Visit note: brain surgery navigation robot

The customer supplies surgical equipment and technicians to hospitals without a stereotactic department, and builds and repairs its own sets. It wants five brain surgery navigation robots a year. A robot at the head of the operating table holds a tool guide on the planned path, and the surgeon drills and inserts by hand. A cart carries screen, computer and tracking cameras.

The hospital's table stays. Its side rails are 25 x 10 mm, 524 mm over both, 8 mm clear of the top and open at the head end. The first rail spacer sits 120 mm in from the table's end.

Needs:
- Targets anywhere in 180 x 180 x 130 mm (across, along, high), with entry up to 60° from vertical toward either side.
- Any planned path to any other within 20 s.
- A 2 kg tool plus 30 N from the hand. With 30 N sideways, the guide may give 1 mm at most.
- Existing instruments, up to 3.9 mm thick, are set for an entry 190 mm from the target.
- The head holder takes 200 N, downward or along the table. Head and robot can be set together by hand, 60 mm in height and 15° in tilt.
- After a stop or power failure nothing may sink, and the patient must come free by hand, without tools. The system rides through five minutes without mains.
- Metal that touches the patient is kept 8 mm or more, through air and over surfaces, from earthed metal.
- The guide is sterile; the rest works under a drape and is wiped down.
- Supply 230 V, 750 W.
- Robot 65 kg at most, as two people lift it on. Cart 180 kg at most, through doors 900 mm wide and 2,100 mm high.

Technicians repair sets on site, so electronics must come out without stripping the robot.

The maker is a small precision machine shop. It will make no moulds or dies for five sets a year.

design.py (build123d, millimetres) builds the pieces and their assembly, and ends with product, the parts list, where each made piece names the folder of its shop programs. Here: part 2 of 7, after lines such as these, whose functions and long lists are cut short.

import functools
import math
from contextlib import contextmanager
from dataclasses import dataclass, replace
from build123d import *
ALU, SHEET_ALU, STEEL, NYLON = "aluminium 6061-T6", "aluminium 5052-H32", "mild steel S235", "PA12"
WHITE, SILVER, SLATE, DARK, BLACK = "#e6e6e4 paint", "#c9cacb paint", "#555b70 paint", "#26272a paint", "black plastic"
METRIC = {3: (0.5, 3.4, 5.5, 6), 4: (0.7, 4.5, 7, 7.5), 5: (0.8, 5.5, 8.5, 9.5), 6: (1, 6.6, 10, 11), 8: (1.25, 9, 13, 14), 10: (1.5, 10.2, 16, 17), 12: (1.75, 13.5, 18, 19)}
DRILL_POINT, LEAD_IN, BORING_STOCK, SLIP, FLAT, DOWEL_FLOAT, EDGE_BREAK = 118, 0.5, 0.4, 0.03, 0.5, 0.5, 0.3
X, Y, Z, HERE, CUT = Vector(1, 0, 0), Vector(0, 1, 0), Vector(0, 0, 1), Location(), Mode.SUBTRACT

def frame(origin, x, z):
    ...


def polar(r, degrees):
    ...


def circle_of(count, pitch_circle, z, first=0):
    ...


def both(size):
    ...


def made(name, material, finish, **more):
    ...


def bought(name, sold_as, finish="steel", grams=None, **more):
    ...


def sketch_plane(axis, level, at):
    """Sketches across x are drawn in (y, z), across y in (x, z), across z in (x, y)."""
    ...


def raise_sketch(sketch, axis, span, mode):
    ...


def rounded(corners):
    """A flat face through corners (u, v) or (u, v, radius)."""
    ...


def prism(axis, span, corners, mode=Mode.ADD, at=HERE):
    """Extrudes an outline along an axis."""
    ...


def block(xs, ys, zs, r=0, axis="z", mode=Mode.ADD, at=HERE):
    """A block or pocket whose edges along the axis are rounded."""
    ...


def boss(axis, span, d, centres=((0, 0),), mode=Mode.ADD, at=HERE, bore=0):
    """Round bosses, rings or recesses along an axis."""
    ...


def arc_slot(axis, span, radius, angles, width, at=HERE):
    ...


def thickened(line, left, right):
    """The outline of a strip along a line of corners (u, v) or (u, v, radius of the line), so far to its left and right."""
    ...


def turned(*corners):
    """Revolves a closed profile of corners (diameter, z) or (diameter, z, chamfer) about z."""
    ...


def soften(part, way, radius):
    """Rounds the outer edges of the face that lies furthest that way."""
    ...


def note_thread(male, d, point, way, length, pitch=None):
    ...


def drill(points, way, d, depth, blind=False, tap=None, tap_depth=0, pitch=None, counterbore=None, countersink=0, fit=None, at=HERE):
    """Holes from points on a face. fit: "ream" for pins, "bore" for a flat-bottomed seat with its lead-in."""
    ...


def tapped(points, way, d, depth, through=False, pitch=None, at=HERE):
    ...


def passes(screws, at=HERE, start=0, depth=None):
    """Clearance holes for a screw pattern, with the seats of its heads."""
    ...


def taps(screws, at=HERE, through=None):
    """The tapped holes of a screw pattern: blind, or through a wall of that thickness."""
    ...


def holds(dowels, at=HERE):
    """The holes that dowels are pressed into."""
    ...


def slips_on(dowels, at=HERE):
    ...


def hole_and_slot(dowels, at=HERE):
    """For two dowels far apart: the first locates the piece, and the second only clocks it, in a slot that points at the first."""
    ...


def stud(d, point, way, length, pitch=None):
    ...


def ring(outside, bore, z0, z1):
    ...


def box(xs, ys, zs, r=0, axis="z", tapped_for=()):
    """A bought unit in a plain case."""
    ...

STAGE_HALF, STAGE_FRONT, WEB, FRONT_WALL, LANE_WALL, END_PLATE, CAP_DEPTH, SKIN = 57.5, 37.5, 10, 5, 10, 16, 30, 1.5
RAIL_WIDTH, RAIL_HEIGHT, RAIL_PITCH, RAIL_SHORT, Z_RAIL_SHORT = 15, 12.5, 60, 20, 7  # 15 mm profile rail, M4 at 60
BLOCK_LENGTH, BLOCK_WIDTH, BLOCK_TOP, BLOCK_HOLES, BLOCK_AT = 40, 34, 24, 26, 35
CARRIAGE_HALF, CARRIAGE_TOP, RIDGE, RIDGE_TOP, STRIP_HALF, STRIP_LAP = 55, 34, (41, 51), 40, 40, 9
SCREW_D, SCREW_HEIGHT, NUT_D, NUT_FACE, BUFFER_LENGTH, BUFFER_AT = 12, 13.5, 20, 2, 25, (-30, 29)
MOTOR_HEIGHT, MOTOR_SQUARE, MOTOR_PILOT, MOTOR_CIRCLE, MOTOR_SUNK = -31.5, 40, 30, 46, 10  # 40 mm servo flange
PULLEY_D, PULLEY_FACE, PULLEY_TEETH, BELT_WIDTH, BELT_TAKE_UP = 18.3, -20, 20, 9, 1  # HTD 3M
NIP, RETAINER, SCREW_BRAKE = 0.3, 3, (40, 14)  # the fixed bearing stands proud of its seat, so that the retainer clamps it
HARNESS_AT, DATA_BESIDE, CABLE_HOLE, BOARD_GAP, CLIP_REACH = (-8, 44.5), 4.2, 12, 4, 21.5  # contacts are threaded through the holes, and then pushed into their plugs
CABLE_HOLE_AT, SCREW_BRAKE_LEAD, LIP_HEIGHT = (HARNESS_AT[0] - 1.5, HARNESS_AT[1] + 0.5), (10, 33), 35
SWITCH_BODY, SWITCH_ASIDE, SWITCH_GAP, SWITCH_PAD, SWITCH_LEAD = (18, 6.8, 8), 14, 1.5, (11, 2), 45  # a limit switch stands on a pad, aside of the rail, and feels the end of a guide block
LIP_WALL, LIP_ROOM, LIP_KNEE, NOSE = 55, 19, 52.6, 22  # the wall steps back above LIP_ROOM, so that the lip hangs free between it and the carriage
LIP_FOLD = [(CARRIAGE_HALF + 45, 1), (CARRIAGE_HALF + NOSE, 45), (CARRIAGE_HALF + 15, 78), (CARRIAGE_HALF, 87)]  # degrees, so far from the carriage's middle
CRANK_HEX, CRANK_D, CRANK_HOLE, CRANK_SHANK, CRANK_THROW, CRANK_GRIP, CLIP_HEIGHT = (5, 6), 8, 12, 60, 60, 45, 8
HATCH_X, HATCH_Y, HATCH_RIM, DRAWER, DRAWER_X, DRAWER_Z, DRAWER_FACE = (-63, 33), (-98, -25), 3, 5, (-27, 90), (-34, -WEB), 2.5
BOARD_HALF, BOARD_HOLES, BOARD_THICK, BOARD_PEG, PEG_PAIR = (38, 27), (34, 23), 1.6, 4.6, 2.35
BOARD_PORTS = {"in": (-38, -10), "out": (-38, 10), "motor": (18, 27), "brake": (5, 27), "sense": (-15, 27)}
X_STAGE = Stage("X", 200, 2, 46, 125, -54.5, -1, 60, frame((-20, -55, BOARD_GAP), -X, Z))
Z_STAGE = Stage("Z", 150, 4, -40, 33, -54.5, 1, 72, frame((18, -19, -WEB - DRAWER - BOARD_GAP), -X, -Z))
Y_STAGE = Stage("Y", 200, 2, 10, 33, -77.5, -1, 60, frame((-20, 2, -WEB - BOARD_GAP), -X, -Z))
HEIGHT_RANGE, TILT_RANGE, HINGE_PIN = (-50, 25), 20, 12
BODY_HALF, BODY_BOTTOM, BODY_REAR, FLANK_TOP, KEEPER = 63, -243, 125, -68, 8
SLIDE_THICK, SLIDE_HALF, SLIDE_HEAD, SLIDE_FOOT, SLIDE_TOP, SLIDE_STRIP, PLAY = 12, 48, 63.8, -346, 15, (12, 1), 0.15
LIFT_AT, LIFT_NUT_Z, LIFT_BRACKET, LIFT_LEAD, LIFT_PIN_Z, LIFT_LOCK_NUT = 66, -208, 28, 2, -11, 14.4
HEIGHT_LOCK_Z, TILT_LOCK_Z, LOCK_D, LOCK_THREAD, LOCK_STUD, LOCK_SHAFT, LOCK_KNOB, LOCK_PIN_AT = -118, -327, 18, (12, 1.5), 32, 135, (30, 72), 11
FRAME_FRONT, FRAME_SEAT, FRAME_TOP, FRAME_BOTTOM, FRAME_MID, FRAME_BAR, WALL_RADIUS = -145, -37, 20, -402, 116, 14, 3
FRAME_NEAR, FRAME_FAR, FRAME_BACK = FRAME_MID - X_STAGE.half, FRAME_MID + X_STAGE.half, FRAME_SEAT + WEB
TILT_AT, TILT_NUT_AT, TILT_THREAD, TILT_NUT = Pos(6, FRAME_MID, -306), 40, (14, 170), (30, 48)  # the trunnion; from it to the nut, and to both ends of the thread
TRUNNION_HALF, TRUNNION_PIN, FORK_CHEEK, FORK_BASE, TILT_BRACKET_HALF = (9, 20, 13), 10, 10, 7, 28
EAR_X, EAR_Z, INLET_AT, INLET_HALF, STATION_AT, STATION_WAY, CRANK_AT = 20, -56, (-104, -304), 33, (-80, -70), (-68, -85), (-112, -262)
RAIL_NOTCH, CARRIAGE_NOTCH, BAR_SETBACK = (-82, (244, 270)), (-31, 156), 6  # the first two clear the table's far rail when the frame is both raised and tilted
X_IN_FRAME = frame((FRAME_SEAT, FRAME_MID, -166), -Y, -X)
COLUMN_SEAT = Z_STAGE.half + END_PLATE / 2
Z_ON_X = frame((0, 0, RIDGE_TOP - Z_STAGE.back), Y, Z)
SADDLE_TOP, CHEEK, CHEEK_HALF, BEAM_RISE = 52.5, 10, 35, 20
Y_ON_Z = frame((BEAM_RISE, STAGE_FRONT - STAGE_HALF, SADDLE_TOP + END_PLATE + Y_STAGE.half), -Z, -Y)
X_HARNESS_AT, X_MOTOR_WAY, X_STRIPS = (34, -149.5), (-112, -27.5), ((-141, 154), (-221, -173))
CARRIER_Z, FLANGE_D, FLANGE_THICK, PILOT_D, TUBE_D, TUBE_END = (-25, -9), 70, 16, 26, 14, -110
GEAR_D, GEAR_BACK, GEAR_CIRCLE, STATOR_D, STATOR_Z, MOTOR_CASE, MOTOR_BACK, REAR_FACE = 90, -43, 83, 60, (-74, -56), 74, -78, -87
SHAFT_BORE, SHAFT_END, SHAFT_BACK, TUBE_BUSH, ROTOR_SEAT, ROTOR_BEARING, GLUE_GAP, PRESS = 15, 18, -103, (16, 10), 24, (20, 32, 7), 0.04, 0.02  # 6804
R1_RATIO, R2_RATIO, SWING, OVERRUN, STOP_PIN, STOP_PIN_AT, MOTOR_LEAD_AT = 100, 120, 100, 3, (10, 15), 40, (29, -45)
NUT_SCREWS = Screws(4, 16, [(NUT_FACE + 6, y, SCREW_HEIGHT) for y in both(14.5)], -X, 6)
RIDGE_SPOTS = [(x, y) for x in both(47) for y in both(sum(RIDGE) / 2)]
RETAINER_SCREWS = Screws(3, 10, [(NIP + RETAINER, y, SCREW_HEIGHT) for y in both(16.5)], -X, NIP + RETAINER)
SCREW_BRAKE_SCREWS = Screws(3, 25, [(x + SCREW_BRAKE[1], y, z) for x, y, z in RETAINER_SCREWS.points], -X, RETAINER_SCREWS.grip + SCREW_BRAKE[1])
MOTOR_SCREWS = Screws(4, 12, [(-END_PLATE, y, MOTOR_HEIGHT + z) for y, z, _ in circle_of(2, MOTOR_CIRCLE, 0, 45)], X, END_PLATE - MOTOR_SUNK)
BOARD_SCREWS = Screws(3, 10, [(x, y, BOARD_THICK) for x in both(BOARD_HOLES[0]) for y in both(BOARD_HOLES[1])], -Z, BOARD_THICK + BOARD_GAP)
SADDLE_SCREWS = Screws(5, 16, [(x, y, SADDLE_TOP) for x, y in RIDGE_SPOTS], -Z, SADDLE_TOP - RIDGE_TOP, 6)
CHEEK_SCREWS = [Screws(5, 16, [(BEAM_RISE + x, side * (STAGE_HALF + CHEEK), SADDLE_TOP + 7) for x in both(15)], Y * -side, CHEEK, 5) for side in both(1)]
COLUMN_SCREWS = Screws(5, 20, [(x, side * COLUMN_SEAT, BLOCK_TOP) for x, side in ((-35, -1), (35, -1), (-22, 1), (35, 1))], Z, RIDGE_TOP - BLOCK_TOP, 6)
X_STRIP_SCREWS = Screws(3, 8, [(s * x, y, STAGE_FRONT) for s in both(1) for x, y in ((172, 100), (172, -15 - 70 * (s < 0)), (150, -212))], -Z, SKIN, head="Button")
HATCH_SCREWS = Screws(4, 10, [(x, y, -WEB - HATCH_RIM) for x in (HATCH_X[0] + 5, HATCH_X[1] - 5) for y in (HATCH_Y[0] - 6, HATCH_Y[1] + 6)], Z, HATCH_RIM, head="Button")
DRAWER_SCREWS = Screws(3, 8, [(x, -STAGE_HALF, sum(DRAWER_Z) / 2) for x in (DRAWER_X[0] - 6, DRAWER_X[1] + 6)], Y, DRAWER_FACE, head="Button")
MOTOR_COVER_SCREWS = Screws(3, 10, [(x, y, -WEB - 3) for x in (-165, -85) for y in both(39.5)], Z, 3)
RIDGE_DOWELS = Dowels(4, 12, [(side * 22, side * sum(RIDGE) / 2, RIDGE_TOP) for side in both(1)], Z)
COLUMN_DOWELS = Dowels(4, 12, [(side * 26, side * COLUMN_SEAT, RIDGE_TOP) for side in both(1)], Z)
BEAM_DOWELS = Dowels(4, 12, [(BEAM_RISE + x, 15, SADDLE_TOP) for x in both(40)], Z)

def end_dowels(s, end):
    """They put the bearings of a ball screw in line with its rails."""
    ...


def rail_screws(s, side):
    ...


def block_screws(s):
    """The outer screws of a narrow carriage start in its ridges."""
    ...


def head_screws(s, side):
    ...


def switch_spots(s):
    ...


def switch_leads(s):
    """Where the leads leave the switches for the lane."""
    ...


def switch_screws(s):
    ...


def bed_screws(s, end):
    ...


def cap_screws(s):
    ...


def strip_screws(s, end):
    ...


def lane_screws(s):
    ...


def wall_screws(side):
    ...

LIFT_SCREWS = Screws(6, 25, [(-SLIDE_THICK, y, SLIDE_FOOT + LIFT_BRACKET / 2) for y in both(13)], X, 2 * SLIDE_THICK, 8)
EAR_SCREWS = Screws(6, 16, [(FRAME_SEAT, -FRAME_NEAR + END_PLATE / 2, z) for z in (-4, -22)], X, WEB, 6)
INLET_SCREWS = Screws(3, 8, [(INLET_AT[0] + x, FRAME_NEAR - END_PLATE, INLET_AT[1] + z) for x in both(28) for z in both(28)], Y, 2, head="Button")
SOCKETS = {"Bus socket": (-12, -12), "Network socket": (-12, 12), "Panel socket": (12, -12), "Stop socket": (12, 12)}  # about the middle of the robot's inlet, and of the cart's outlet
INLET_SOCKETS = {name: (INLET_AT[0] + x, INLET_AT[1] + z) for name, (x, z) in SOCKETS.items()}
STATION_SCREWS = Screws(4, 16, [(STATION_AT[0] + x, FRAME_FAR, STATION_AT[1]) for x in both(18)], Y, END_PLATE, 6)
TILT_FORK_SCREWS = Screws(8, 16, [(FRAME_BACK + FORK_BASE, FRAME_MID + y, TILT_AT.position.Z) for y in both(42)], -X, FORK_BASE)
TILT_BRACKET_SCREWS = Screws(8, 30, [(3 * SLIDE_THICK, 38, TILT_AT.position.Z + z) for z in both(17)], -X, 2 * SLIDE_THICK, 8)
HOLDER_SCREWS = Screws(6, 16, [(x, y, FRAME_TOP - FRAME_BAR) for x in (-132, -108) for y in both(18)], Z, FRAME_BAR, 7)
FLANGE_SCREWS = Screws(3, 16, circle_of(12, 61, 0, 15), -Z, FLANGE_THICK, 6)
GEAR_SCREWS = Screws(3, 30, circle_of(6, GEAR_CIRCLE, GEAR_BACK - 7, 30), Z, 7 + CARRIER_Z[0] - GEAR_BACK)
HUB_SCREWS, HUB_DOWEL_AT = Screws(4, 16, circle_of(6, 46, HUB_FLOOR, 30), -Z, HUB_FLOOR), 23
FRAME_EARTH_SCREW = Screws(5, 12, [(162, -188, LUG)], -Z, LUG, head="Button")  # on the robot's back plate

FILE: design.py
@made("Height slide", ALU, "aluminium")
def make_height_slide():  # its shoulders end the travel
    head, foot = FLANK_TOP - HEIGHT_RANGE[0], BODY_BOTTOM - HEIGHT_RANGE[1]
    with BuildPart() as part:
        block(both(SLIDE_THICK), both(SLIDE_HALF), (foot, head))
        for zs in ((head, SLIDE_TOP), (SLIDE_FOOT, foot)):
            block(both(SLIDE_THICK), both(SLIDE_HEAD), zs, 3, "x")
        boss("x", both(20), 11, [(side * SLIDE_HALF, z) for side in both(1) for z in (head - 3, foot + 3)], CUT)  # corner reliefs
        passes(LIFT_SCREWS)
        taps(TILT_BRACKET_SCREWS)
        tapped([(0, -SLIDE_HEAD, TILT_LOCK_Z)], Y, LOCK_THREAD[0], 23, pitch=LOCK_THREAD[1])
        for side in both(1):
            drill([(0, side * SLIDE_HEAD, 0)], Y * -side, HINGE_PIN + GLUE_GAP, 27, True, fit="ream")
    return part.part


@made("Lift bracket", ALU, "aluminium")
def make_lift_bracket():
    with BuildPart() as part:
        prism("z", (SLIDE_FOOT, SLIDE_FOOT + LIFT_BRACKET), [(SLIDE_THICK, -22), (LIFT_AT + 22, -22, 20), (LIFT_AT + 22, 22, 20), (SLIDE_THICK, 22)])
        drill([(LIFT_AT, 0, SLIDE_FOOT + LIFT_BRACKET)], -Z, 12, LIFT_BRACKET, fit="ream")
        taps(LIFT_SCREWS)
    return part.part


LIFT_SET = "trapezoidal lead screw Tr16x2 with flanged bronze nut, machined end"


@bought("Lift screw", LIFT_SET, "stainless steel", 350)
def make_lift_screw():  # the frame's weight stands on a lock nut under the bracket, which the pinned knob keeps from backing off
    under, end = -1.5 - LIFT_LOCK_NUT, -22 - LIFT_LOCK_NUT
    with BuildPart() as part:
        turned((0, end), (11.95, end, 0.5), (11.95, under), (12, under), (12, -0.1), (11.95, -0.1), (11.95, LIFT_BRACKET + 1.8), (20, LIFT_BRACKET + 1.8), (20, LIFT_BRACKET + 5), (16, LIFT_BRACKET + 5), (16, 196, 1), (0, 196))
        note_thread(True, 12, (0, 0, under), Z, -0.1 - under)
        drill([(6, 0, LIFT_PIN_Z - LIFT_LOCK_NUT)], -X, 4, 12)
    return part.part


@bought("Lift nut", LIFT_SET, "bronze", 110)
def make_lift_nut():
    with BuildPart() as part:
        turned((16.1, -30), (26 - GLUE_GAP, -30, 0.5), (26 - GLUE_GAP, 0), (34, 0), (34, 5), (16.1, 5))
    return part.part


@bought("Lift knob", "star knob DIN 6336, 63 mm, bore 12 with a 4 mm cross hole, aluminium", "aluminium", 110)
def make_lift_knob():
    with BuildPart() as part:
        turned((0, -41.5), (63, -41.5, 4), (63, -27, 3), (22, -21), (22, -1.5, 0.5), (12, -1.5, 0.5), (12, -24), (0, -24))
        boss("z", (-42, -20), 18, circle_of(7, 70, 0), CUT)
        drill([(11, 0, LIFT_PIN_Z)], -X, 4, 22)
    return part.part


@bought("Thrust washer", "sintered bronze thrust washer 12 x 24 x 1.5", "bronze")
def make_thrust_washer():
    return ring(24, 12.2, -1.5, 0)


TILT_SET = "trapezoidal lead screw Tr16x2 with bronze barrel nut, machined ends"


@bought("Tilt screw", TILT_SET, "stainless steel", 280)
def make_tilt_screw():  # its lead angle of 2.4 degrees locks itself, so that the frame stays where it is with the lock open
    (start, end), collar = TILT_THREAD, TRUNNION_HALF[0] + 1.5
    with BuildPart() as part:
        turned((0, -24), (10, -24, 0.8), (10, -collar - 0.2), (11.95, -collar - 0.2), (11.95, collar), (20, collar), (20, start), (16, start), (16, end, 1), (11.95, end), (11.95, end + 20.5, 0.5), (0, end + 20.5))
        note_thread(True, 10, (0, 0, -24), Z, 24 - collar - 0.2)
        note_thread(True, 16, (0, 0, start), Z, end - start, LIFT_LEAD)
        drill([(6, 0, end - 1.5 - LIFT_PIN_Z)], -X, 4, 12)
    return part.part


@bought("Tilt nut", TILT_SET, "bronze", 240)
def make_tilt_nut():
    d, length = TILT_NUT
    with BuildPart() as part:
        turned((0, -length / 2), (d - 0.06, -length / 2, 1), (d - 0.06, length / 2, 1), (0, length / 2))
        tapped([(d / 2, 0, 0)], -X, 16, d, True, LIFT_LEAD)
    return part.part


@made("Tilt trunnion", ALU, "aluminium")
def make_tilt_trunnion():  # takes the screw's thrust both ways
    x, y, z = TRUNNION_HALF
    with BuildPart() as part:
        block(both(x), both(y), both(z), 2, "x")
        drill([(x, 0, 0)], -X, 12, 2 * x, fit="ream")
        for side in both(1):
            drill([(0, side * y, 0)], Y * -side, TRUNNION_PIN + GLUE_GAP, 10.5, True, fit="ream")
    return part.part


@made("Tilt fork", ALU, "aluminium")
def make_tilt_fork():  # on the back plate
    back, gap = FRAME_BACK - TILT_AT.position.X, TRUNNION_HALF[1] + 0.2
    base, cheek = back + FORK_BASE, gap + FORK_CHEEK
    half = [(back, 51), (base, 51, 2), (base, cheek, 4.2), (11, cheek, 2), (11, gap, 1), (base, gap, 4.2)]
    with BuildPart() as part:
        prism("z", both(14), half + [(x, -y, *r) for x, y, *r in half[::-1]])
        for side in both(1):
            drill([(0, side * cheek, 0)], Y * -side, TRUNNION_PIN + 0.1, FORK_CHEEK)
        passes(TILT_FORK_SCREWS, TILT_AT.inverse())
    return part.part


@made("Tilt bracket", ALU, "aluminium")
def make_tilt_bracket():  # on the height slide; the nut swivels in it
    (x, y, z), (d, length) = TILT_AT.position + X * TILT_NUT_AT, TILT_NUT
    front, rear, end, foot = x - 21, x + 21, y + length / 2, 3 * SLIDE_THICK
    with BuildPart() as part:
        prism("z", (z - TILT_BRACKET_HALF, z + TILT_BRACKET_HALF), [(SLIDE_THICK, 24), (foot, 24, 3), (foot, 54, 6.2), (rear, 54, 3), (rear, end, 3), (front, end, 3), (front, 64, 6.2), (SLIDE_THICK, 64)])
        block((front, rear), (y - 8.5, y + 8.5), (z - 13, z + 13), 6.2, "x", CUT)
        drill([(x, end, z)], -Y, d, length + 0.5, fit="bore")
        drill([(rear, TILT_FORK_SCREWS.points[0][1], z)], -X, 14, rear - SLIDE_THICK)  # way for the fork's screw
        passes(TILT_BRACKET_SCREWS)
    return part.part


@made("Lock shaft", "stainless steel 420", "stainless steel")
def make_lock_shaft():  # hardened, as it carries the frame's weight and a knock on its knob
    (d, pitch), tang = LOCK_THREAD, LOCK_SHAFT - 22
    with BuildPart() as part:
        turned((0, -LOCK_STUD), (d, -LOCK_STUD, 1), (d, -4), (9.7, -4), (9.7, 0), (LOCK_D, 0, 0.5), (LOCK_D, tang, 0.5), (11.9, tang), (11.9, LOCK_SHAFT, 0.5), (0, LOCK_SHAFT))
        note_thread(True, d, (0, 0, -LOCK_STUD), Z, LOCK_STUD - 4, pitch)
        drill([(6, 0, tang + LOCK_PIN_AT)], -X, 4.1, 12)
    return part.part


@made("Lock knob", ALU, "aluminium")
def make_lock_knob():
    d, length = LOCK_KNOB
    with BuildPart() as part:
        turned((0, 24), (12, 24), (12, 0, 0.5), (d, 0, 4), (d, length, 3), (0, length))
        drill([(d / 2, 0, LOCK_PIN_AT)], -X, 4, d, fit="ream")
    return part.part


@bought("Lock boot", "rubber boot 12 x 26 x 17", "black rubber", material="rubber")
def make_lock_boot():
    with BuildPart() as part:
        turned((LOCK_THREAD[0], -17), (26, -17, 2), (26, 0, 4), (LOCK_THREAD[0], 0))
    return part.part


# ================================================================ STAGE FRAME
def drive_end_features(at):
    """Seats for the fixed bearing, the motor and the buffer; x = 0 is the plate's inner face. The motor slides in slots, to tension the belt."""
    half = MOTOR_SQUARE / 2 + 0.5
    block((-MOTOR_SUNK, 0), both(half), [MOTOR_HEIGHT + z for z in both(half + BELT_TAKE_UP)], 4.5, "x", CUT, at)
    boss("x", (-END_PLATE, 0), 19, [(0, SCREW_HEIGHT)], CUT, at)
    drill([(0, 0, SCREW_HEIGHT)], -X, 22, 14 - NIP, fit="bore", at=at)
    for width, centres in ((MOTOR_PILOT + 0.2, [(0, MOTOR_HEIGHT)]), (METRIC[MOTOR_SCREWS.d][1], [p[1:] for p in MOTOR_SCREWS.points])):
        with BuildSketch(sketch_plane("x", -END_PLATE, at)) as slots, Locations(*centres):
            SlotCenterToCenter(2 * BELT_TAKE_UP, width, rotation=90)
        raise_sketch(slots, "x", (-END_PLATE, -MOTOR_SUNK), CUT)
    tapped([(0, *BUFFER_AT)], -X, 4, 9, at=at)
    taps(SCREW_BRAKE_SCREWS, at)


def idle_end_features(at):
    """The idle bearing floats in its seat."""
    boss("x", (0, 9), 14, [(0, SCREW_HEIGHT)], CUT, at)
    drill([(0, 0, SCREW_HEIGHT)], X, 19, 7.5, fit="bore", at=at)
    tapped([(0, *BUFFER_AT)], X, 4, 9, at=at)


@made("Near wall", ALU, SILVER)
def make_near_wall():  # with the hinge ear and the tilt quadrant
    outside, edge = FRAME_NEAR - END_PLATE, FRAME_BACK + 5
    with BuildPart() as part:
        prism("y", (outside, FRAME_NEAR), [(FRAME_FRONT, FRAME_TOP, 5), (EAR_X, FRAME_TOP, 14), (EAR_X, EAR_Z, 10), (edge, EAR_Z, 10), (edge, -212, 10), (22, -226, 8), (22, -249, 10),
                                           (130, -249, 12), (130, -340, 12), (edge, -348, 10), (edge, FRAME_BOTTOM, 8), (FRAME_FRONT, FRAME_BOTTOM, 5)])
        soften(part, -Y, WALL_RADIUS)
        block((FRAME_FRONT + 6, -82), (outside, outside + 2), (-213, -58), 9, "y", CUT)
        block((FRAME_FRONT + 6, -62), (outside, outside + 2), (-348, -243), 9, "y", CUT)
        block((INLET_AT[0] - 23, INLET_AT[0] + 23), (outside, FRAME_NEAR), (INLET_AT[1] - 23, INLET_AT[1] + 23), 9, "y", CUT)
        arc_slot("y", (outside, FRAME_NEAR), -TILT_LOCK_Z, (-90, TILT_RANGE - 90), LOCK_THREAD[0] + 0.2)
        drill([(0, outside, 0)], Y, HINGE_PIN + 0.04, END_PLATE, fit="ream")
        idle_end_features(X_IN_FRAME * X_STAGE.idle_end)
        hole_and_slot(end_dowels(X_STAGE, 1), X_IN_FRAME)
        taps(INLET_SCREWS)
        for screws in wall_screws(-1):
            passes(screws)
    return part.part


@made("Far wall", ALU, SILVER)
def make_far_wall():  # the lobe carries the X motor
    middle, lobe, end = X_IN_FRAME.position.Z, FRAME_SEAT - X_STAGE.back + 4, X_IN_FRAME * X_STAGE.drive_end
    low, high = middle - STAGE_HALF - 4, middle + STAGE_HALF + 4
    with BuildPart() as part:
        prism("y", (FRAME_FAR, FRAME_FAR + END_PLATE), [(FRAME_FRONT, FRAME_TOP, 5), (FRAME_BACK + 5, FRAME_TOP, 8), (FRAME_BACK + 5, high, 10), (lobe, high, 10), (lobe, low, 10), (FRAME_BACK + 5, low, 10),
                                                        (FRAME_BACK + 5, FRAME_BOTTOM, 8), (FRAME_FRONT, FRAME_BOTTOM, 5)])
        soften(part, Y, WALL_RADIUS)
        drive_end_features(end)
        taps(cap_screws(X_STAGE), end)
        hole_and_slot(end_dowels(X_STAGE, -1), X_IN_FRAME)
        drill([(STATION_WAY[0], FRAME_FAR, STATION_WAY[1])], Y, 6, END_PLATE)  # the stop station's lead
        passes(STATION_SCREWS)
        for screws in wall_screws(1):
            passes(screws)
    return part.part


def frame_bar(z0, pattern, holder=False):
    """The lower one stands back, so that the hand crank passes it."""
    with BuildPart() as part:
        block((FRAME_FRONT + BAR_SETBACK * (not holder), FRAME_SEAT), (FRAME_NEAR, FRAME_FAR), (z0, z0 + FRAME_BAR))
        for side in both(1):
            taps(wall_screws(side)[pattern])
        if holder:
            block((RAIL_NOTCH[0], 0), RAIL_NOTCH[1], (z0, z0 + FRAME_BAR), 8.2, mode=CUT)
            passes(HOLDER_SCREWS)
        else:  # ways for the screws of the column's belt cap
            column = X_IN_FRAME * Pos(X_STAGE.pose, 0, 0) * Z_ON_X
            drill([(p.X, p.Y, z0) for p in cap_screws(Z_STAGE).seen(column).points if p.X > FRAME_FRONT], Z, 7, FRAME_BAR)
    return part.part


@made("Top bar", ALU, SILVER)
def make_top_bar():
    return frame_bar(FRAME_TOP - FRAME_BAR, 1, True)


@made("Bottom bar", ALU, SILVER)
def make_bottom_bar():
    return frame_bar(FRAME_BOTTOM, 2)


@made("Far ear", ALU, SILVER)
def make_far_ear():
    with BuildPart() as part:
        prism("y", (-FRAME_NEAR, END_PLATE - FRAME_NEAR), [(FRAME_BACK, FRAME_TOP), (EAR_X, FRAME_TOP, 14), (EAR_X, EAR_Z, 10), (FRAME_BACK, EAR_Z)])
        drill([(0, END_PLATE - FRAME_NEAR, 0)], -Y, HINGE_PIN + 0.04, END_PLATE, fit="ream")
        taps(EAR_SCREWS)
    return part.part


@made("Inlet plate", SHEET_ALU, SILVER)
def make_inlet_plate():
    x, z = INLET_AT
    with BuildPart() as part:
        block((x - INLET_HALF, x + INLET_HALF), (FRAME_NEAR - END_PLATE, FRAME_NEAR - END_PLATE + 2), (z - INLET_HALF, z + INLET_HALF), 8, "y")
        drill([(u, FRAME_NEAR - END_PLATE, v) for u, v in INLET_SOCKETS.values()], Y, 14.2, 2)
        passes(INLET_SCREWS)
    return part.part


def panel_socket():
    with BuildPart() as part:
        turned((0, -14), (14, -14, 0.5), (14, 0), (18, 0), (18, 3, 0.5), (11, 3), (11, -6), (0, -6))
        note_thread(True, 14, (0, 0, -1), -Z, 13, 1)
    return part.part


for socket_name, poles in zip(SOCKETS, ("key A, 3 poles, CAN", "key B, 8 poles, Ethernet", "key G, 6 poles and a leading earth contact, 60 V 8 A", "key C, 4 poles, 24 V")):
    bought(socket_name, f"push-pull panel socket M14x1, {poles}", "chrome", 16)(panel_socket)
bought("Pedal socket", "push-pull panel socket M14x1, key D, 4 poles, 24 V", "chrome", 16)(panel_socket)


@bought("Stop station", "emergency stop button in its sealed box 50 x 50, two normally closed contacts, 24 V 6 A", "#c0281e plastic", 110)
def make_stop_station():  # on the far wall, in reach from the patient's head
    face = FRAME_FAR + END_PLATE
    with BuildPart() as part:
        block([STATION_AT[0] + x for x in both(25)], (face, face + 36), [STATION_AT[1] + z for z in both(25)], 6, "y")
        boss("y", (face + 36, face + 46), 18, [STATION_AT])
        boss("y", (face + 46, face + 58), 32, [STATION_AT])
        soften(part, Y, 5)
        taps(STATION_SCREWS)
    return part.part


# ================================================================ LINEAR STAGES
def switch_pads(s):
    """A ledge beside the rail, milled away between the two limit switches."""
    (x, y, top), width = switch_spots(s)[1], SWITCH_PAD[0]
    room = (y - width, y + width) if s is X_STAGE else sorted(-s.side * edge for edge in (s.gauge, STAGE_HALF - FRONT_WALL))
    block(both(s.half), (y - width / 2, y + width / 2), (0, top))
    block(both(x - SWITCH_BODY[0] / 2), room, (0, top), 5.4, mode=CUT)
    taps(switch_screws(s))


def rail_seats(s):
    """The shoulder of the master rail, the pads of the limit switches, and the tapped holes and dowel holes of a stage's bed."""
    block(both(s.half), (s.gauge - RAIL_WIDTH / 2 - 3, s.gauge - RAIL_WIDTH / 2), (0, 2))
    switch_pads(s)
    for screws in (rail_screws(s, -1), rail_screws(s, 1)):
        taps(screws, through=WEB)
    for end in both(1):
        holds(end_dowels(s, end))


@made("Back plate", ALU, "aluminium")
def make_back_plate():  # the bed of the X stage
    s, inward = X_STAGE, X_IN_FRAME.inverse()
    with BuildPart() as part:
        block(both(s.half), [z - X_IN_FRAME.position.Z for z in (FRAME_BOTTOM, FRAME_TOP - FRAME_BAR)], (-WEB, 0))
        for ys in ((46, 104), (-226, -150)):
            block(both(s.half - 42), ys, (-6, 0), 12, mode=CUT)
        rail_seats(s)
        drill([(s.pose + x, y, 0) for x, y, _ in COLUMN_SCREWS.points], -Z, 11, WEB)  # ways for the column's screws
        drill([(*X_MOTOR_WAY, 0)], -Z, 12, WEB)
        tapped([(x, y, 0) for x, y, _ in X_STRIP_SCREWS.points], -Z, 3, WEB, True)
        block(HATCH_X, HATCH_Y, (-WEB, 0), 11, mode=CUT)
        taps(HATCH_SCREWS, through=WEB)
        taps(MOTOR_COVER_SCREWS, through=WEB)
        taps(FRAME_EARTH_SCREW, through=WEB)
        passes(EAR_SCREWS, inward)
        taps(TILT_FORK_SCREWS, inward, WEB)
        for side in both(1):
            taps(wall_screws(side)[0], inward)
    return part.part


@made("Board hatch", ALU, "aluminium")
def make_board_hatch():  # brings the X board out from behind
    with BuildPart() as part:
        block((HATCH_X[0] - 5, HATCH_X[1] + 5), (HATCH_Y[0] - 12, HATCH_Y[1] + 12), (-WEB - HATCH_RIM, -WEB), 5)
        block((HATCH_X[0] + 0.5, HATCH_X[1] - 0.5), (HATCH_Y[0] + 0.5, HATCH_Y[1] - 0.5), (-WEB, 0), 10.5)
        passes(HATCH_SCREWS)
        taps(BOARD_SCREWS, X_STAGE.board)
    return part.part


def drawer_face(gap, mode=Mode.ADD):
    block((DRAWER_X[0] - 12 - gap, DRAWER_X[1] + 12 + gap), (-STAGE_HALF, DRAWER_FACE - STAGE_HALF), (DRAWER_Z[0] - 4 - gap, DRAWER_Z[1] + 4 + gap), 4 + gap, "y", mode)


@made("Board drawer", ALU, SILVER)
def make_board_drawer():  # brings the Z board, with its plugs in, out through the column's side
    with BuildPart() as part:
        drawer_face(0)
        block((DRAWER_X[0] + 5, Z_STAGE.board.position.X + BOARD_HALF[0] + 2), (DRAWER_FACE - STAGE_HALF, 10), (-WEB - DRAWER, -WEB - 0.3))
        passes(DRAWER_SCREWS)
        taps(BOARD_SCREWS, Z_STAGE.board, DRAWER - 0.3)
    return part.part


def stage_bed(s):
    """An H section: guides in front of the web, motor, board and cable loop in the lane behind it."""
    with BuildPart() as part:
        block(both(s.half), both(STAGE_HALF), (s.back + SKIN, STAGE_FRONT))
        block(both(s.half), both(STAGE_HALF - FRONT_WALL), (0, STAGE_FRONT), mode=CUT)
        block(both(s.half), both(LIP_WALL), (LIP_ROOM, STAGE_FRONT), mode=CUT)
        block(both(s.half), both(STAGE_HALF - LANE_WALL), (s.back, -WEB), mode=CUT)
        block(both(s.stroke / 2 + 15), sorted(s.side * y for y in (HARNESS_AT[1] - 3, STAGE_HALF - FRONT_WALL)), (-WEB, 0), 5.4, mode=CUT)
        rail_seats(s)
        drill(switch_leads(s), -Z, 4, SWITCH_PAD[1] + WEB)
        for screws in (bed_screws(s, -1), bed_screws(s, 1), lane_screws(s)):
            taps(screws)
        if s is Z_STAGE:
            drawer_face(0.3, CUT)
            block(DRAWER_X, (-STAGE_HALF, LANE_WALL - STAGE_HALF), DRAWER_Z, 4.2, "y", CUT)
            taps(DRAWER_SCREWS, through=LANE_WALL - DRAWER_FACE)
            block((-s.half - 9, 20 - s.half), both(17), (-7.5, 0), 5.4, mode=CUT)  # room for the screw's brake
            drill([(SCREW_BRAKE_LEAD[0] - s.half, SCREW_BRAKE_LEAD[1], 0)], -Z, 4, WEB)
        else:
            taps(BOARD_SCREWS, s.board)
    return part.part


@made("Z bed", ALU, SILVER)
def make_z_bed():
    return stage_bed(Z_STAGE)


@made("Y bed", ALU, SILVER)
def make_y_bed():
    return stage_bed(Y_STAGE)

def end_plate(s, end):
    at = s.drive_end if end < 0 else s.idle_end
    inward, in_saddle = at.inverse(), s is Y_STAGE and end > 0
    with BuildPart() as part:
        block(sorted((0, end * END_PLATE)), both(STAGE_HALF), (s.back, STAGE_FRONT), 3, "x")
        block(sorted((-9 * end, end * (3 if in_saddle else STRIP_LAP + 0.5))), both(STRIP_HALF + 3), (STAGE_FRONT - SKIN, STAGE_FRONT), 3.2, mode=CUT)
        passes(bed_screws(s, end), inward)
        slips_on(end_dowels(s, end), inward)
        if end < 0:
            drive_end_features(HERE)
            taps(cap_screws(s))
        else:
            idle_end_features(HERE)
        if in_saddle:
            drill([(*CABLE_HOLE_AT, SADDLE_TOP)], Z, CABLE_HOLE, END_PLATE, at=inward * Y_ON_Z.inverse())
            slips_on(BEAM_DOWELS, inward * Y_ON_Z.inverse())
            for screws in CHEEK_SCREWS:
                taps(screws, inward * Y_ON_Z.inverse())
        else:
            taps(strip_screws(s, end), inward)
        if s is Z_STAGE:
            taps(replace(COLUMN_SCREWS, points=[p for p in COLUMN_SCREWS.points if p[1] * end > 0]), inward * Z_ON_X.inverse())
            slips_on(replace(COLUMN_DOWELS, points=[p for p in COLUMN_DOWELS.points if p[1] * end > 0]), inward * Z_ON_X.inverse())
    return part.part


@made("Z drive plate", ALU, SLATE)
def make_z_drive_plate():
    return end_plate(Z_STAGE, -1)


@made("Z idle plate", ALU, SLATE)
def make_z_idle_plate():
    return end_plate(Z_STAGE, 1)


@made("Y drive plate", ALU, SLATE)
def make_y_drive_plate():
    return end_plate(Y_STAGE, -1)


@made("Y idle plate", ALU, SILVER)
def make_y_idle_plate():
    return end_plate(Y_STAGE, 1)


def belt_cap(s):
    screws = cap_screws(s)
    with BuildPart() as part:
        block((-END_PLATE - CAP_DEPTH, -END_PLATE), both(STAGE_HALF), (s.back, STAGE_FRONT), 5, "x")
        soften(part, -X, 3)
        block((-END_PLATE - CAP_DEPTH + 2.5, -END_PLATE), both(STAGE_HALF - 2.5), (s.back + 2.5, STAGE_FRONT - 2.5), 3, "x", CUT)
        boss("x", (-END_PLATE - CAP_DEPTH + 1, -END_PLATE), 12, [p[1:] for p in screws.points])
        boss("x", (-END_PLATE - CAP_DEPTH, -END_PLATE), CRANK_HOLE, [(0, SCREW_HEIGHT)], CUT)  # way for the hand crank
        passes(screws)
    return part.part


@made("Belt cap", NYLON, SLATE)
def make_belt_cap():
    return belt_cap(Z_STAGE)


@made("Beam cap", NYLON, SLATE)
def make_beam_cap():
    return belt_cap(Y_STAGE)


@bought("Crank plug", "pull-out blanking plug for a 12 mm hole, grey", "#555b70 plastic", material="TPE")
def make_crank_plug():
    with BuildPart() as part:
        turned((0, -3), (CRANK_HOLE + 0.2, -3, 0.5), (CRANK_HOLE + 0.2, 0), (CRANK_HOLE + 4, 0), (CRANK_HOLE + 4, 1.2, 0.5), (0, 1.2))
    return part.part


@bought("Hand crank", "cranked socket key, 5 mm hexagon, 60 mm throw, stainless", "stainless steel", 60)
def make_hand_crank():  # winds X, Y or Z away from the patient without power; 17 N on it slip both of Z's brakes, which hold again when it stops
    line = [Vector(p) for p in ((0, 0, 0), (0, 0, CRANK_SHANK), (CRANK_THROW, 0, CRANK_SHANK), (CRANK_THROW, 0, CRANK_SHANK + CRANK_GRIP))]
    with BuildPart() as part:
        with BuildSketch():
            Circle(CRANK_D / 2)
        sweep(path=bent_path(line, CRANK_D))
        with BuildSketch():
            RegularPolygon(CRANK_HEX[0] / 2 + 0.05, 6, major_radius=False)
        extrude(amount=CRANK_HEX[1], mode=CUT)
    return part.part


@bought("Crank clip", "self-adhesive spring clip for an 8 mm rod, nylon", "white plastic", 2, material="PA6")
def make_crank_clip():
    with BuildPart() as part:
        block(both(10), (-CLIP_HEIGHT, 2 - CLIP_HEIGHT), both(8))
        block(both(5.5), (2 - CLIP_HEIGHT, 4), both(5))
        boss("z", both(5), CRANK_D, mode=CUT)
        prism("z", both(5), [(-3.6, 0), (3.6, 0), (3.6, 2.2), (4.6, 4), (-4.6, 4), (-3.6, 2.2)], CUT)
    return part.part


def nut_lug(s):
    """What all carriages share: the lug for the ball nut, and the holes for the blocks."""
    block((NUT_FACE - 16, NUT_FACE), both(20), (1.5, BLOCK_TOP))
    drill([(NUT_FACE, 0, SCREW_HEIGHT)], -X, NUT_D + 0.1, 16)
    taps(NUT_SCREWS, through=16)
    for screws in block_screws(s):
        passes(screws)


@made("Carriage", ALU, DARK)
def make_carriage():  # the sloping noses of its ridges plough the sealing lips down, and its unbroken flanks keep them there
    half = [(CARRIAGE_HALF, BLOCK_TOP), (CARRIAGE_HALF + NOSE, LIP_HEIGHT + 1.5, 1), (CARRIAGE_HALF + NOSE, RIDGE_TOP)]
    with BuildPart() as part:
        block(both(CARRIAGE_HALF + 5), both(RIDGE[0]), (BLOCK_TOP, CARRIAGE_TOP))
        for side in both(1):
            block(sorted((side * CARRIAGE_HALF, side * 99)), both(RIDGE[0]), (BLOCK_TOP, CARRIAGE_TOP), 4.2, mode=CUT)
            prism("y", sorted(side * y for y in RIDGE), half + [(-x, *rest) for x, *rest in half[::-1]])
        nut_lug(Z_STAGE)
        tapped([(x, y, RIDGE_TOP) for x, y in RIDGE_SPOTS], -Z, 5, RIDGE_TOP - BLOCK_TOP, True)
        holds(RIDGE_DOWELS)
        for side in both(1):
            block((HARNESS_AT[0] - 6.5, HARNESS_AT[0] + 5), sorted(side * y for y in (STRIP_HALF, RIDGE[1] - 1.3)), (BLOCK_TOP, RIDGE_TOP), 4.4, mode=CUT)  # cables
            passes(head_screws(Z_STAGE, side))
    return part.part


@made("X carriage", ALU, DARK)
def make_x_carriage():
    low, high = -COLUMN_SEAT - 8.5, COLUMN_SEAT + 7
    with BuildPart() as part:
        block(both(CARRIAGE_HALF), (low, high), (BLOCK_TOP, CARRIAGE_TOP))
        for ys in ((low, X_STRIPS[0][0] - 2), (X_STRIPS[0][1] + 2, high)):
            block(both(CARRIAGE_HALF), ys, (CARRIAGE_TOP, RIDGE_TOP))
        block((-99, CARRIAGE_NOTCH[0]), (CARRIAGE_NOTCH[1], 199), (BLOCK_TOP, RIDGE_TOP), 8.2, mode=CUT)
        for ys in ((-98, -44), (44, 98)):
            block(both(36), ys, (BLOCK_TOP, CARRIAGE_TOP), 12, mode=CUT)
        nut_lug(X_STAGE)
        drill([(*X_HARNESS_AT, RIDGE_TOP)], -Z, CABLE_HOLE, RIDGE_TOP - BLOCK_TOP)
        holds(COLUMN_DOWELS)
        passes(head_screws(X_STAGE, -1))
        passes(COLUMN_SCREWS)
    return part.part


@made("Saddle", ALU, SILVER)
def make_saddle():  # holds the Y beam between its cheeks, which reach round the column's corners
    with BuildPart() as part:
        block((-CARRIAGE_HALF, BEAM_RISE + STAGE_HALF), both(STAGE_HALF), (RIDGE_TOP, SADDLE_TOP))
        for side in both(1):
            along_z, across = [BEAM_RISE + x for x in both(CHEEK_HALF)], lambda a: sorted((side * a, side * (STAGE_HALF + CHEEK)))
            block(along_z, across(STAGE_HALF), (RIDGE_TOP, SADDLE_TOP + END_PLATE))
            block(along_z, across(STAGE_HALF + 1), (RIDGE_TOP - 18, RIDGE_TOP))
        block(both(99), both(STAGE_HALF + 0.03), (SADDLE_TOP, 99), mode=CUT)
        drill([(*CABLE_HOLE_AT, SADDLE_TOP)], -Z, CABLE_HOLE, SADDLE_TOP - RIDGE_TOP)
        slips_on(RIDGE_DOWELS)
        holds(BEAM_DOWELS)
        for screws in (SADDLE_SCREWS, *CHEEK_SCREWS):
            passes(screws)
    return part.part


@made("Bearing retainer", "stainless steel 304", "stainless steel")
def make_bearing_retainer():
    with BuildPart() as part:
        block((NIP, NIP + RETAINER), both(22), (SCREW_HEIGHT - 12.5, SCREW_HEIGHT + 12.5), 5, "x")
        drill([(NIP + RETAINER, 0, SCREW_HEIGHT)], -X, 18.5, RETAINER)
        passes(RETAINER_SCREWS, depth=RETAINER)
    return part.part


def skin(xs, ys, top, patterns, notch=None, drains=()):
    with BuildPart() as part:
        block(xs, ys, (top - SKIN, top), 2)
        if notch:
            block(*notch, (top - SKIN, top), 4, mode=CUT)
        if drains:
            drill([(x, y, top) for x, y in drains], -Z, 5, SKIN)
        for screws in patterns:
            passes(replace(screws, points=[p for p in screws.points if ys[0] < p[1] < ys[1]]))
    return part.part


@made("X strip", SHEET_ALU, SILVER)
def make_x_strip():
    return skin(both(X_STAGE.half - 0.5), X_STRIPS[0], STAGE_FRONT, [X_STRIP_SCREWS], notch=((158, 199), (-199, -112)))


@made("X lower strip", SHEET_ALU, SILVER)
def make_x_lower_strip():
    return skin(both(X_STAGE.half - 0.5), X_STRIPS[1], STAGE_FRONT, [X_STRIP_SCREWS])


@made("Z strip", SHEET_ALU, SILVER)
def make_z_strip():
    return skin(both(Z_STAGE.half + STRIP_LAP), both(STRIP_HALF), STAGE_FRONT, [strip_screws(Z_STAGE, end) for end in both(1)])


@made("Y strip", SHEET_ALU, SILVER)
def make_y_strip():  # its inner end is tucked under the saddle's cheek
    return skin((-Y_STAGE.half - STRIP_LAP, Y_STAGE.half + 2.5), both(STRIP_HALF), STAGE_FRONT, [strip_screws(Y_STAGE, -1)])


@made("Z lane cover", SHEET_ALU, SILVER)
def make_z_lane_cover():
    return skin(both(Z_STAGE.half - 0.3), both(STAGE_HALF), Z_STAGE.back + SKIN, [lane_screws(Z_STAGE)], ((-199, X_HARNESS_AT[1] + 6), [y - X_HARNESS_AT[0] for y in both(7)]))


@made("Y lane cover", SHEET_ALU, SILVER)
def make_y_lane_cover():
    return skin(both(Y_STAGE.half - 0.3), both(STAGE_HALF), Y_STAGE.back + SKIN, [lane_screws(Y_STAGE)], drains=[(x, LANE_WALL + 2 - STAGE_HALF) for x in both(Y_STAGE.half - 10)])


def slot_lip(s, side):
    """Bonded inside a bed's wall, it closes the slot beside the strip."""
    end, foot = s.half - 0.5, LIP_WALL - 1
    stations = sorted([(x, LIP_FOLD[0][1]) for x in both(end)] + [(s.pose + way * x, angle) for x, angle in LIP_FOLD for way in both(1)])
    with BuildPart() as part:
        for x, angle in stations:
            out, down = polar(LIP_KNEE - STRIP_HALF, angle)
            with BuildSketch(sketch_plane("x", x, HERE)):
                add(rounded(thickened([(side * foot, LIP_HEIGHT), (side * LIP_KNEE, LIP_HEIGHT), (side * (LIP_KNEE - out), LIP_HEIGHT - down)], 0.5, 0.5)))
        loft(ruled=True)
        block(both(end), sorted((side * foot, side * LIP_WALL)), [LIP_HEIGHT + z for z in both(STAGE_FRONT - LIP_HEIGHT)])
    return part.part


LIPS = {"lip": 1, "facing lip": -1}
for stage in (Y_STAGE, Z_STAGE):
    for lip_name, lip_side in LIPS.items():
        bought(f"{stage.name} {lip_name}", "self-adhesive low-friction silicone sealing lip, T section 15 x 5 x 1, cut to length", "black rubber", material="silicone rubber")(functools.partial(slot_lip, stage, lip_side))


@made("X motor cover", NYLON, SILVER)
def make_x_motor_cover():
    start = -X_STAGE.half + 0.5
    with BuildPart() as part:
        block((start, -75), both(36), (X_STAGE.back - 1, -WEB))
        block((start, -75), both(44), (-WEB - 3, -WEB), 3)
        block((start, -77.5), both(33.5), (X_STAGE.back + 1.5, -WEB), mode=CUT)
        passes(MOTOR_COVER_SCREWS)
    return part.part


GUIDE_SET = "linear guide, 15 mm profile rail with two short blocks, preloaded"


def rail(s):
    with BuildPart() as part:
        block(s.rail_span, both(RAIL_WIDTH / 2), (0, RAIL_HEIGHT))
        for side in both(1):
            prism("x", both(s.half), [(side * y, z) for y, z in ((7.5, 5.5), (5.5, 7), (5.5, 8.5), (7.5, 10))], CUT)
        passes(rail_screws(s, 0))
    return part.part


@bought("X rail", GUIDE_SET, grams=400)
def make_x_rail():
    return rail(X_STAGE)


@bought("Z rail", GUIDE_SET, grams=355)
def make_z_rail():
    return rail(Z_STAGE)


@bought("Y rail", GUIDE_SET, grams=400)
def make_y_rail():
    return rail(Y_STAGE)


@bought("Guide block", GUIDE_SET, grams=90)
def make_guide_block():
    with BuildPart() as part:
        block(both(BLOCK_LENGTH / 2), both(BLOCK_WIDTH / 2), (4.5, BLOCK_TOP), 1, "x")
        half = [(7.55, 0), (7.55, 5.55), (5.55, 7.05), (5.55, 8.45), (7.55, 9.95), (7.55, RAIL_HEIGHT + 0.05)]
        prism("x", both(BLOCK_LENGTH), half + [(-y, z) for y, z in half[::-1]], CUT)
        tapped([(0, y, BLOCK_TOP) for y in both(BLOCK_HOLES / 2)], -Z, 4, 7)
    return part.part


def ball_screw(s):
    """Along z, from the fixed bearing's inner face."""
    with BuildPart() as part:
        turned((0, -36 - CRANK_HEX[1]), (6, -36 - CRANK_HEX[1], 0.3), (6, -19.5), (8, -19.5, 0.5), (8, 0), (SCREW_D, 0, 0.3), (SCREW_D, 2 * s.half, 1), (6, 2 * s.half), (6, 2 * s.half + 7, 0.5), (0, 2 * s.half + 7))
        note_thread(True, 8, (0, 0, -19.5), Z, 6.5, 1)
        block((3 - FLAT, 9), both(9), (-36, -20), mode=CUT)  # for the pulley's set screw
        with BuildSketch(Plane.XY.offset(-36)):  # for the hand crank
            Circle(SCREW_D / 2)
            RegularPolygon(CRANK_HEX[0] / 2, 6, major_radius=False, rotation=30, mode=CUT)
        extrude(amount=-CRANK_HEX[1], mode=CUT)
        if s is Z_STAGE:
            block((SCREW_D / 2 - 2 * FLAT, 9), both(9), (0, RETAINER + SCREW_BRAKE[1]), mode=CUT)  # for the brake's disc
    return part.part


def ball_nut():
    with BuildPart() as part:
        boss("x", (NUT_FACE - 22, NUT_FACE), NUT_D, [(0, SCREW_HEIGHT)])
        block((NUT_FACE, NUT_FACE + 6), both(19), (SCREW_HEIGHT - 11, BLOCK_TOP - 0.2), 5, "x")
        boss("x", both(30), SCREW_D + 0.1, [(0, SCREW_HEIGHT)], CUT)
        passes(NUT_SCREWS)
    return part.part


FINE_SCREW, Z_SCREW = "ground ball screw 12 x 2, C5, with flanged nut and machined ends", "ground ball screw 12 x 4, C5, with flanged nut and machined ends"


@bought("Ball screw", FINE_SCREW, grams=310)
def make_ball_screw():
    return ball_screw(X_STAGE)


@bought("Ball nut", FINE_SCREW, grams=60)
def make_ball_nut():
    return ball_nut()


@bought("Z ball screw", Z_SCREW, grams=270)
def make_z_ball_screw():
    return ball_screw(Z_STAGE)


@bought("Z ball nut", Z_SCREW, grams=60)
def make_z_ball_nut():
    return ball_nut()


SHAFT_BRAKE = "spring-applied shaft brake 24 V 6 W, 40 x 14, 0.32 N m, hub with a 12 mm D bore"


@bought("Screw brake", SHAFT_BRAKE, "blackened steel", 95)
def make_screw_brake():  # holds the Z screw itself, against 0.12 N m from the arm's weight, should belt, pulley or motor brake fail
    d, length = SCREW_BRAKE
    with BuildPart() as part:
        turned((SCREW_D + 2, RETAINER + length), (d, RETAINER + length, 0.5), (d, RETAINER), (27, RETAINER), (27, RETAINER + 5.2), (SCREW_D + 2, RETAINER + 5.2))
        passes(SCREW_BRAKE_SCREWS, SCREW_IN_END.inverse(), depth=length)
    return part.part


@bought("Screw brake disc", SHAFT_BRAKE, grams=12)
def make_screw_brake_disc():
    with BuildPart() as part:
        boss("z", (RETAINER + 0.2, RETAINER + 5), 26, bore=SCREW_D)
        block((SCREW_D / 2 - 2 * FLAT, 8), both(4), (RETAINER + 0.2, RETAINER + 5))
    return part.part


@bought("Fixed bearing outer", "angular contact bearing pair 708 DB, 8 x 22 x 14", grams=17)
def make_fixed_bearing_outer():
    return ring(22, 13.1, -14, 0)


@bought("Fixed bearing inner", "angular contact bearing pair 708 DB, 8 x 22 x 14", grams=7)
def make_fixed_bearing_inner():
    return ring(13, 8, -14, 0)


@bought("Idle bearing outer", "BEARING 626")
def make_idle_bearing_outer():
    return ring(19, 10.2, 0, 6)


@bought("Idle bearing inner", "BEARING 626")
def make_idle_bearing_inner():
    return ring(10.1, 6, 0, 6)


def servo(power):
    return f"brushless servo motor 48 V {power} W, 40 mm flange, with spring-applied brake 24 V and absolute encoder"


def motor_case(s):
    with BuildPart() as part:
        block(both(MOTOR_SQUARE / 2), both(MOTOR_SQUARE / 2), (0, s.motor), 5)
        boss("z", (-2.5, 0), MOTOR_PILOT - 0.02)
        boss("z", (-3, s.motor), 8.1, mode=CUT)
        boss("z", (8, s.motor - 8), 18.5, mode=CUT)
        taps(MOTOR_SCREWS, MOTOR_IN_END.inverse())
    return part.part


def motor_rotor(s):
    with BuildPart() as part:
        turned((0, -25), (8, -25, 0.5), (8, 8.1), (18, 8.1), (18, s.motor - 8.1), (8, s.motor - 8.1), (8, s.motor + 36), (0, s.motor + 36))
        block((4 - FLAT, 9), both(9), (-25, -8), mode=CUT)
    return part.part


def motor_brake(s):
    with BuildPart() as part:
        block(both(MOTOR_SQUARE / 2), both(MOTOR_SQUARE / 2), (s.motor, s.motor + 28), 7)
        boss("z", (0, 199), 8.1, mode=CUT)
    return part.part


def motor_encoder(s):
    with BuildPart() as part:
        boss("z", (s.motor + 28, s.motor + 46), 38)
        boss("z", (0, s.motor + 37), 8.1, mode=CUT)
    return part.part


MOTOR_IN_END, SCREW_IN_END = frame((-MOTOR_SUNK, 0, MOTOR_HEIGHT), Y, X), frame((NIP, 0, SCREW_HEIGHT), Y, X)


@bought("Motor", servo(100), "blackened steel", 330)
def make_motor():
    return motor_case(X_STAGE)


@bought("Motor rotor", servo(100), grams=110)
def make_motor_rotor():
    return motor_rotor(X_STAGE)


@bought("Motor brake", servo(100), grams=190)
def make_motor_brake():
    return motor_brake(X_STAGE)


@bought("Motor encoder", servo(100), BLACK, 40)
def make_motor_encoder():
    return motor_encoder(X_STAGE)


@bought("Z motor", servo(150), "blackened steel", 420)
def make_z_motor():
    return motor_case(Z_STAGE)


@bought("Z motor rotor", servo(150), grams=140)
def make_z_motor_rotor():
    return motor_rotor(Z_STAGE)


@bought("Z motor brake", servo(150), grams=210)
def make_z_motor_brake():
    return motor_brake(Z_STAGE)


@bought("Z motor encoder", servo(150), BLACK, 40)
def make_z_motor_encoder():
    return motor_encoder(Z_STAGE)


def pulley(bore):
    with BuildPart() as part:
        turned((bore, -16), (22, -16), (22, -15.5), (PULLEY_D, -15.5), (PULLEY_D, -6), (22, -6), (22, -5.5), (bore + 8, -5.5), (bore + 8, 0), (bore, 0))
        boss("z", (-15.5, -6), 1.8, circle_of(PULLEY_TEETH, PULLEY_D - 0.4, 0), CUT)
        tapped([(bore / 2 + 4, 0, -2.8)], -X, 3, 5, True)
    return part.part


@bought("Motor pulley", "timing pulley HTD 3M, 20 teeth, bore 8", "aluminium")
def make_motor_pulley():
    return pulley(8)


@bought("Screw pulley", "timing pulley HTD 3M, 20 teeth, bore 6", "aluminium")
def make_screw_pulley():
    return pulley(6)


@bought("Belt", "timing belt HTD 150-3M-9", "black rubber", material="rubber")
def make_belt():
    with BuildPart() as part:
        with BuildSketch(Plane.YZ.offset(PULLEY_FACE - 6.25)), Locations((0, (SCREW_HEIGHT + MOTOR_HEIGHT) / 2)):
            SlotCenterToCenter(SCREW_HEIGHT - MOTOR_HEIGHT, PULLEY_D + 2.4, rotation=90)
            SlotCenterToCenter(SCREW_HEIGHT - MOTOR_HEIGHT, PULLEY_D, rotation=90, mode=CUT)
        extrude(amount=-BELT_WIDTH)
    return part.part


@bought("Buffer", "stop buffer 10 x 25 with polyurethane tip and M4 stud", BLACK, 6)
def make_buffer():
    with BuildPart() as part:
        turned((0, 0), (10, 0), (10, BUFFER_LENGTH, 1), (0, BUFFER_LENGTH))
        stud(4, (0, 0, 0), -Z, 7)
    return part.part


@bought("Scale", "absolute magnetic scale tape, 1 micron, self-adhesive, 4 x 0.9", "blackened steel")
def make_scale():
    return box(both(X_STAGE.stroke / 2 + 20), both(0.45), (0.2, 4.2))


@bought("Read head", "absolute magnetic read head 5 V, BiSS on RS-422", "#2f5fa8 plastic", 12)
def make_read_head():
    return box((-2, 14), both(4), (1, BLOCK_TOP), 1, tapped_for=[replace(head_screws(Z_STAGE, 0))])


@bought("Limit switch", "inductive limit switch 24 V, 2.5 mm range, block form", "#d8a020 plastic", 5)
def make_limit_switch():
    length, width, height = SWITCH_BODY
    with BuildPart() as part:
        block(both(length / 2), both(width / 2), (0, height), 1)
        drill([(4, 0, height)], -Z, 3.4, height)
    return part.part


@bought("Strip post", "hexagon spacer M3 x 36, male and female", "brass")
def make_strip_post():
    return spacer(3, STAGE_FRONT - SKIN, 5.5)


def spacer(d, length, flats):
    with BuildPart() as part:
        with BuildSketch():
            RegularPolygon(flats / 2, 6, major_radius=False)
        extrude(amount=length)
        stud(d, (0, 0, 0), -Z, 2 * d)
        tapped([(0, 0, length)], -Z, d, 2 * d + 2)
    return part.part


@bought("Cable clip", "self-adhesive stand-off clip for a 5 and a 3 mm cable, nylon", "white plastic", 2)
def make_cable_clip():
    with BuildPart() as part:
        block(both(10), both(4.5), (0, 2))
        block(both(4), both(4.5), (2, CLIP_REACH + 4.5), 1)
        boss("x", both(4), 5.2, [(0, CLIP_REACH)], CUT)
        boss("x", both(4), 3.2, [(0, CLIP_REACH - DATA_BESIDE)], CUT)
    return part.part


@bought("Board spacer", "nylon spacer 3.2 x 6 x 4", "white plastic", material="PA6")
def make_board_spacer():
    return ring(6, 3.2, -BOARD_GAP, 0)


@bought("Tilt switch", "two-axis tilt switch module 24 V with 2 A contact, closed within 3 degrees of level", BLACK, 8)
def make_tilt_switch():  # on the X board, in the release line to Y and R1; the other boards have a bridge in its place
    return box(both(10), both(7), (0, 10), 1)


@made("Drive board", "FR4", "green")
def make_drive_board():  # one servo drive an axis, varnished against damp
    with BuildPart() as part:
        block(both(BOARD_HALF[0]), both(BOARD_HALF[1]), (0, BOARD_THICK), 2)
        drill(BOARD_SCREWS.points, -Z, 3.2, BOARD_THICK)
        pegs = [(BOARD_PEG - BOARD_HALF[0], BOARD_PORTS[port][1] + y) for port in ("in", "out") for y in both(PEG_PAIR)] + [(BOARD_PORTS["motor"][0], BOARD_HALF[1] - BOARD_PEG)]
        boss("z", (0, BOARD_THICK), 3, pegs, CUT)  # pegs of the Micro-Fit 3.0 sockets
    return part.part


# ================================================================ ROTARY MODULES
def gear_set(ratio):
    return f"hollow strain wave reducer, size 20, {ratio}:1, with crossed roller output bearing"


def bearing_outer_ring():
    with BuildPart() as part:
        turned((FLANGE_D + 0.2, GEAR_BACK + 3), (GEAR_D, GEAR_BACK + 3), (GEAR_D, CARRIER_Z[0]), (75.97, CARRIER_Z[0]), (75.97, CARRIER_Z[0] + 2, 0.3), (FLANGE_D + 0.2, CARRIER_Z[0] + 2),
               (FLANGE_D + 0.2, -28), (78.2, -32), (FLANGE_D + 0.2, -36))
        passes(GEAR_SCREWS, start=10)
    return part.part


def bearing_inner_ring():
    with BuildPart() as part:
        turned((54, GEAR_BACK + 3.5), (FLANGE_D, GEAR_BACK + 3.5), (FLANGE_D, -36), (78, -32), (FLANGE_D, -28), (FLANGE_D, -25), (54, -25))
    return part.part


def circular_spline():
    with BuildPart() as part:
        boss("z", (-25, -FLANGE_THICK), FLANGE_D, bore=52.2)
        taps(FLANGE_SCREWS, through=9)
    return part.part


def flexspline():
    with BuildPart() as part:
        turned((51, GEAR_BACK), (GEAR_D, GEAR_BACK), (GEAR_D, GEAR_BACK + 3), (52, GEAR_BACK + 3), (52, -18), (51, -18))
        passes(GEAR_SCREWS, start=7, depth=3)
    return part.part


def wave_generator():
    with BuildPart() as part:
        turned((SHAFT_END, -28), (28, -28), (28, -24), (40, -24), (40, -26), (50.8, -26), (50.8, -18.5), (SHAFT_END, -18.5))
    return part.part


for axis_name, ratio in (("R1", R1_RATIO), ("R2", R2_RATIO)):
    for part_name, shape, grams in (("bearing outer", bearing_outer_ring, 270), ("bearing inner", bearing_inner_ring, 200), ("circular spline", circular_spline, 115), ("flexspline", flexspline, 110), ("wave generator", wave_generator, 95)):
        bought(f"{axis_name} {part_name}", gear_set(ratio), grams=grams)(shape)


@made("Output flange", ALU, "aluminium")
def make_output_flange():
    with BuildPart() as part:
        turned((TUBE_D + GLUE_GAP, -FLANGE_THICK - 1.5, 0.3), (52.15, -FLANGE_THICK - 1.5, 0.3), (52.15, -FLANGE_THICK), (FLANGE_D, -FLANGE_THICK, 0.3), (FLANGE_D, 0, 1),
               (PILOT_D - 0.03, 0), (PILOT_D - 0.03, 3, LEAD_IN), (12, 3, 1), (12, -2), (TUBE_D + GLUE_GAP, -2))
        passes(FLANGE_SCREWS)
        taps(HUB_SCREWS)
        drill([(HUB_DOWEL_AT, 0, 0)], -Z, 4, 8, True, fit="ream")
    return part.part


@made("Cable tube", "stainless steel 304", "stainless steel")
def make_cable_tube():  # turns with the output, and carries its encoder ring
    return ring(TUBE_D, TUBE_D - 2, TUBE_END, -2)


@bought("Tube bush", "wrapped PTFE-bronze plain bush 14 x 16 x 10", "bronze")
def make_tube_bush():  # centres the tube in the rotor shaft, 4 mm from the encoder ring; the tube's glue sets with it in place
    return ring(TUBE_BUSH[0] + PRESS, TUBE_D + 0.04, SHAFT_BACK, SHAFT_BACK + TUBE_BUSH[1])
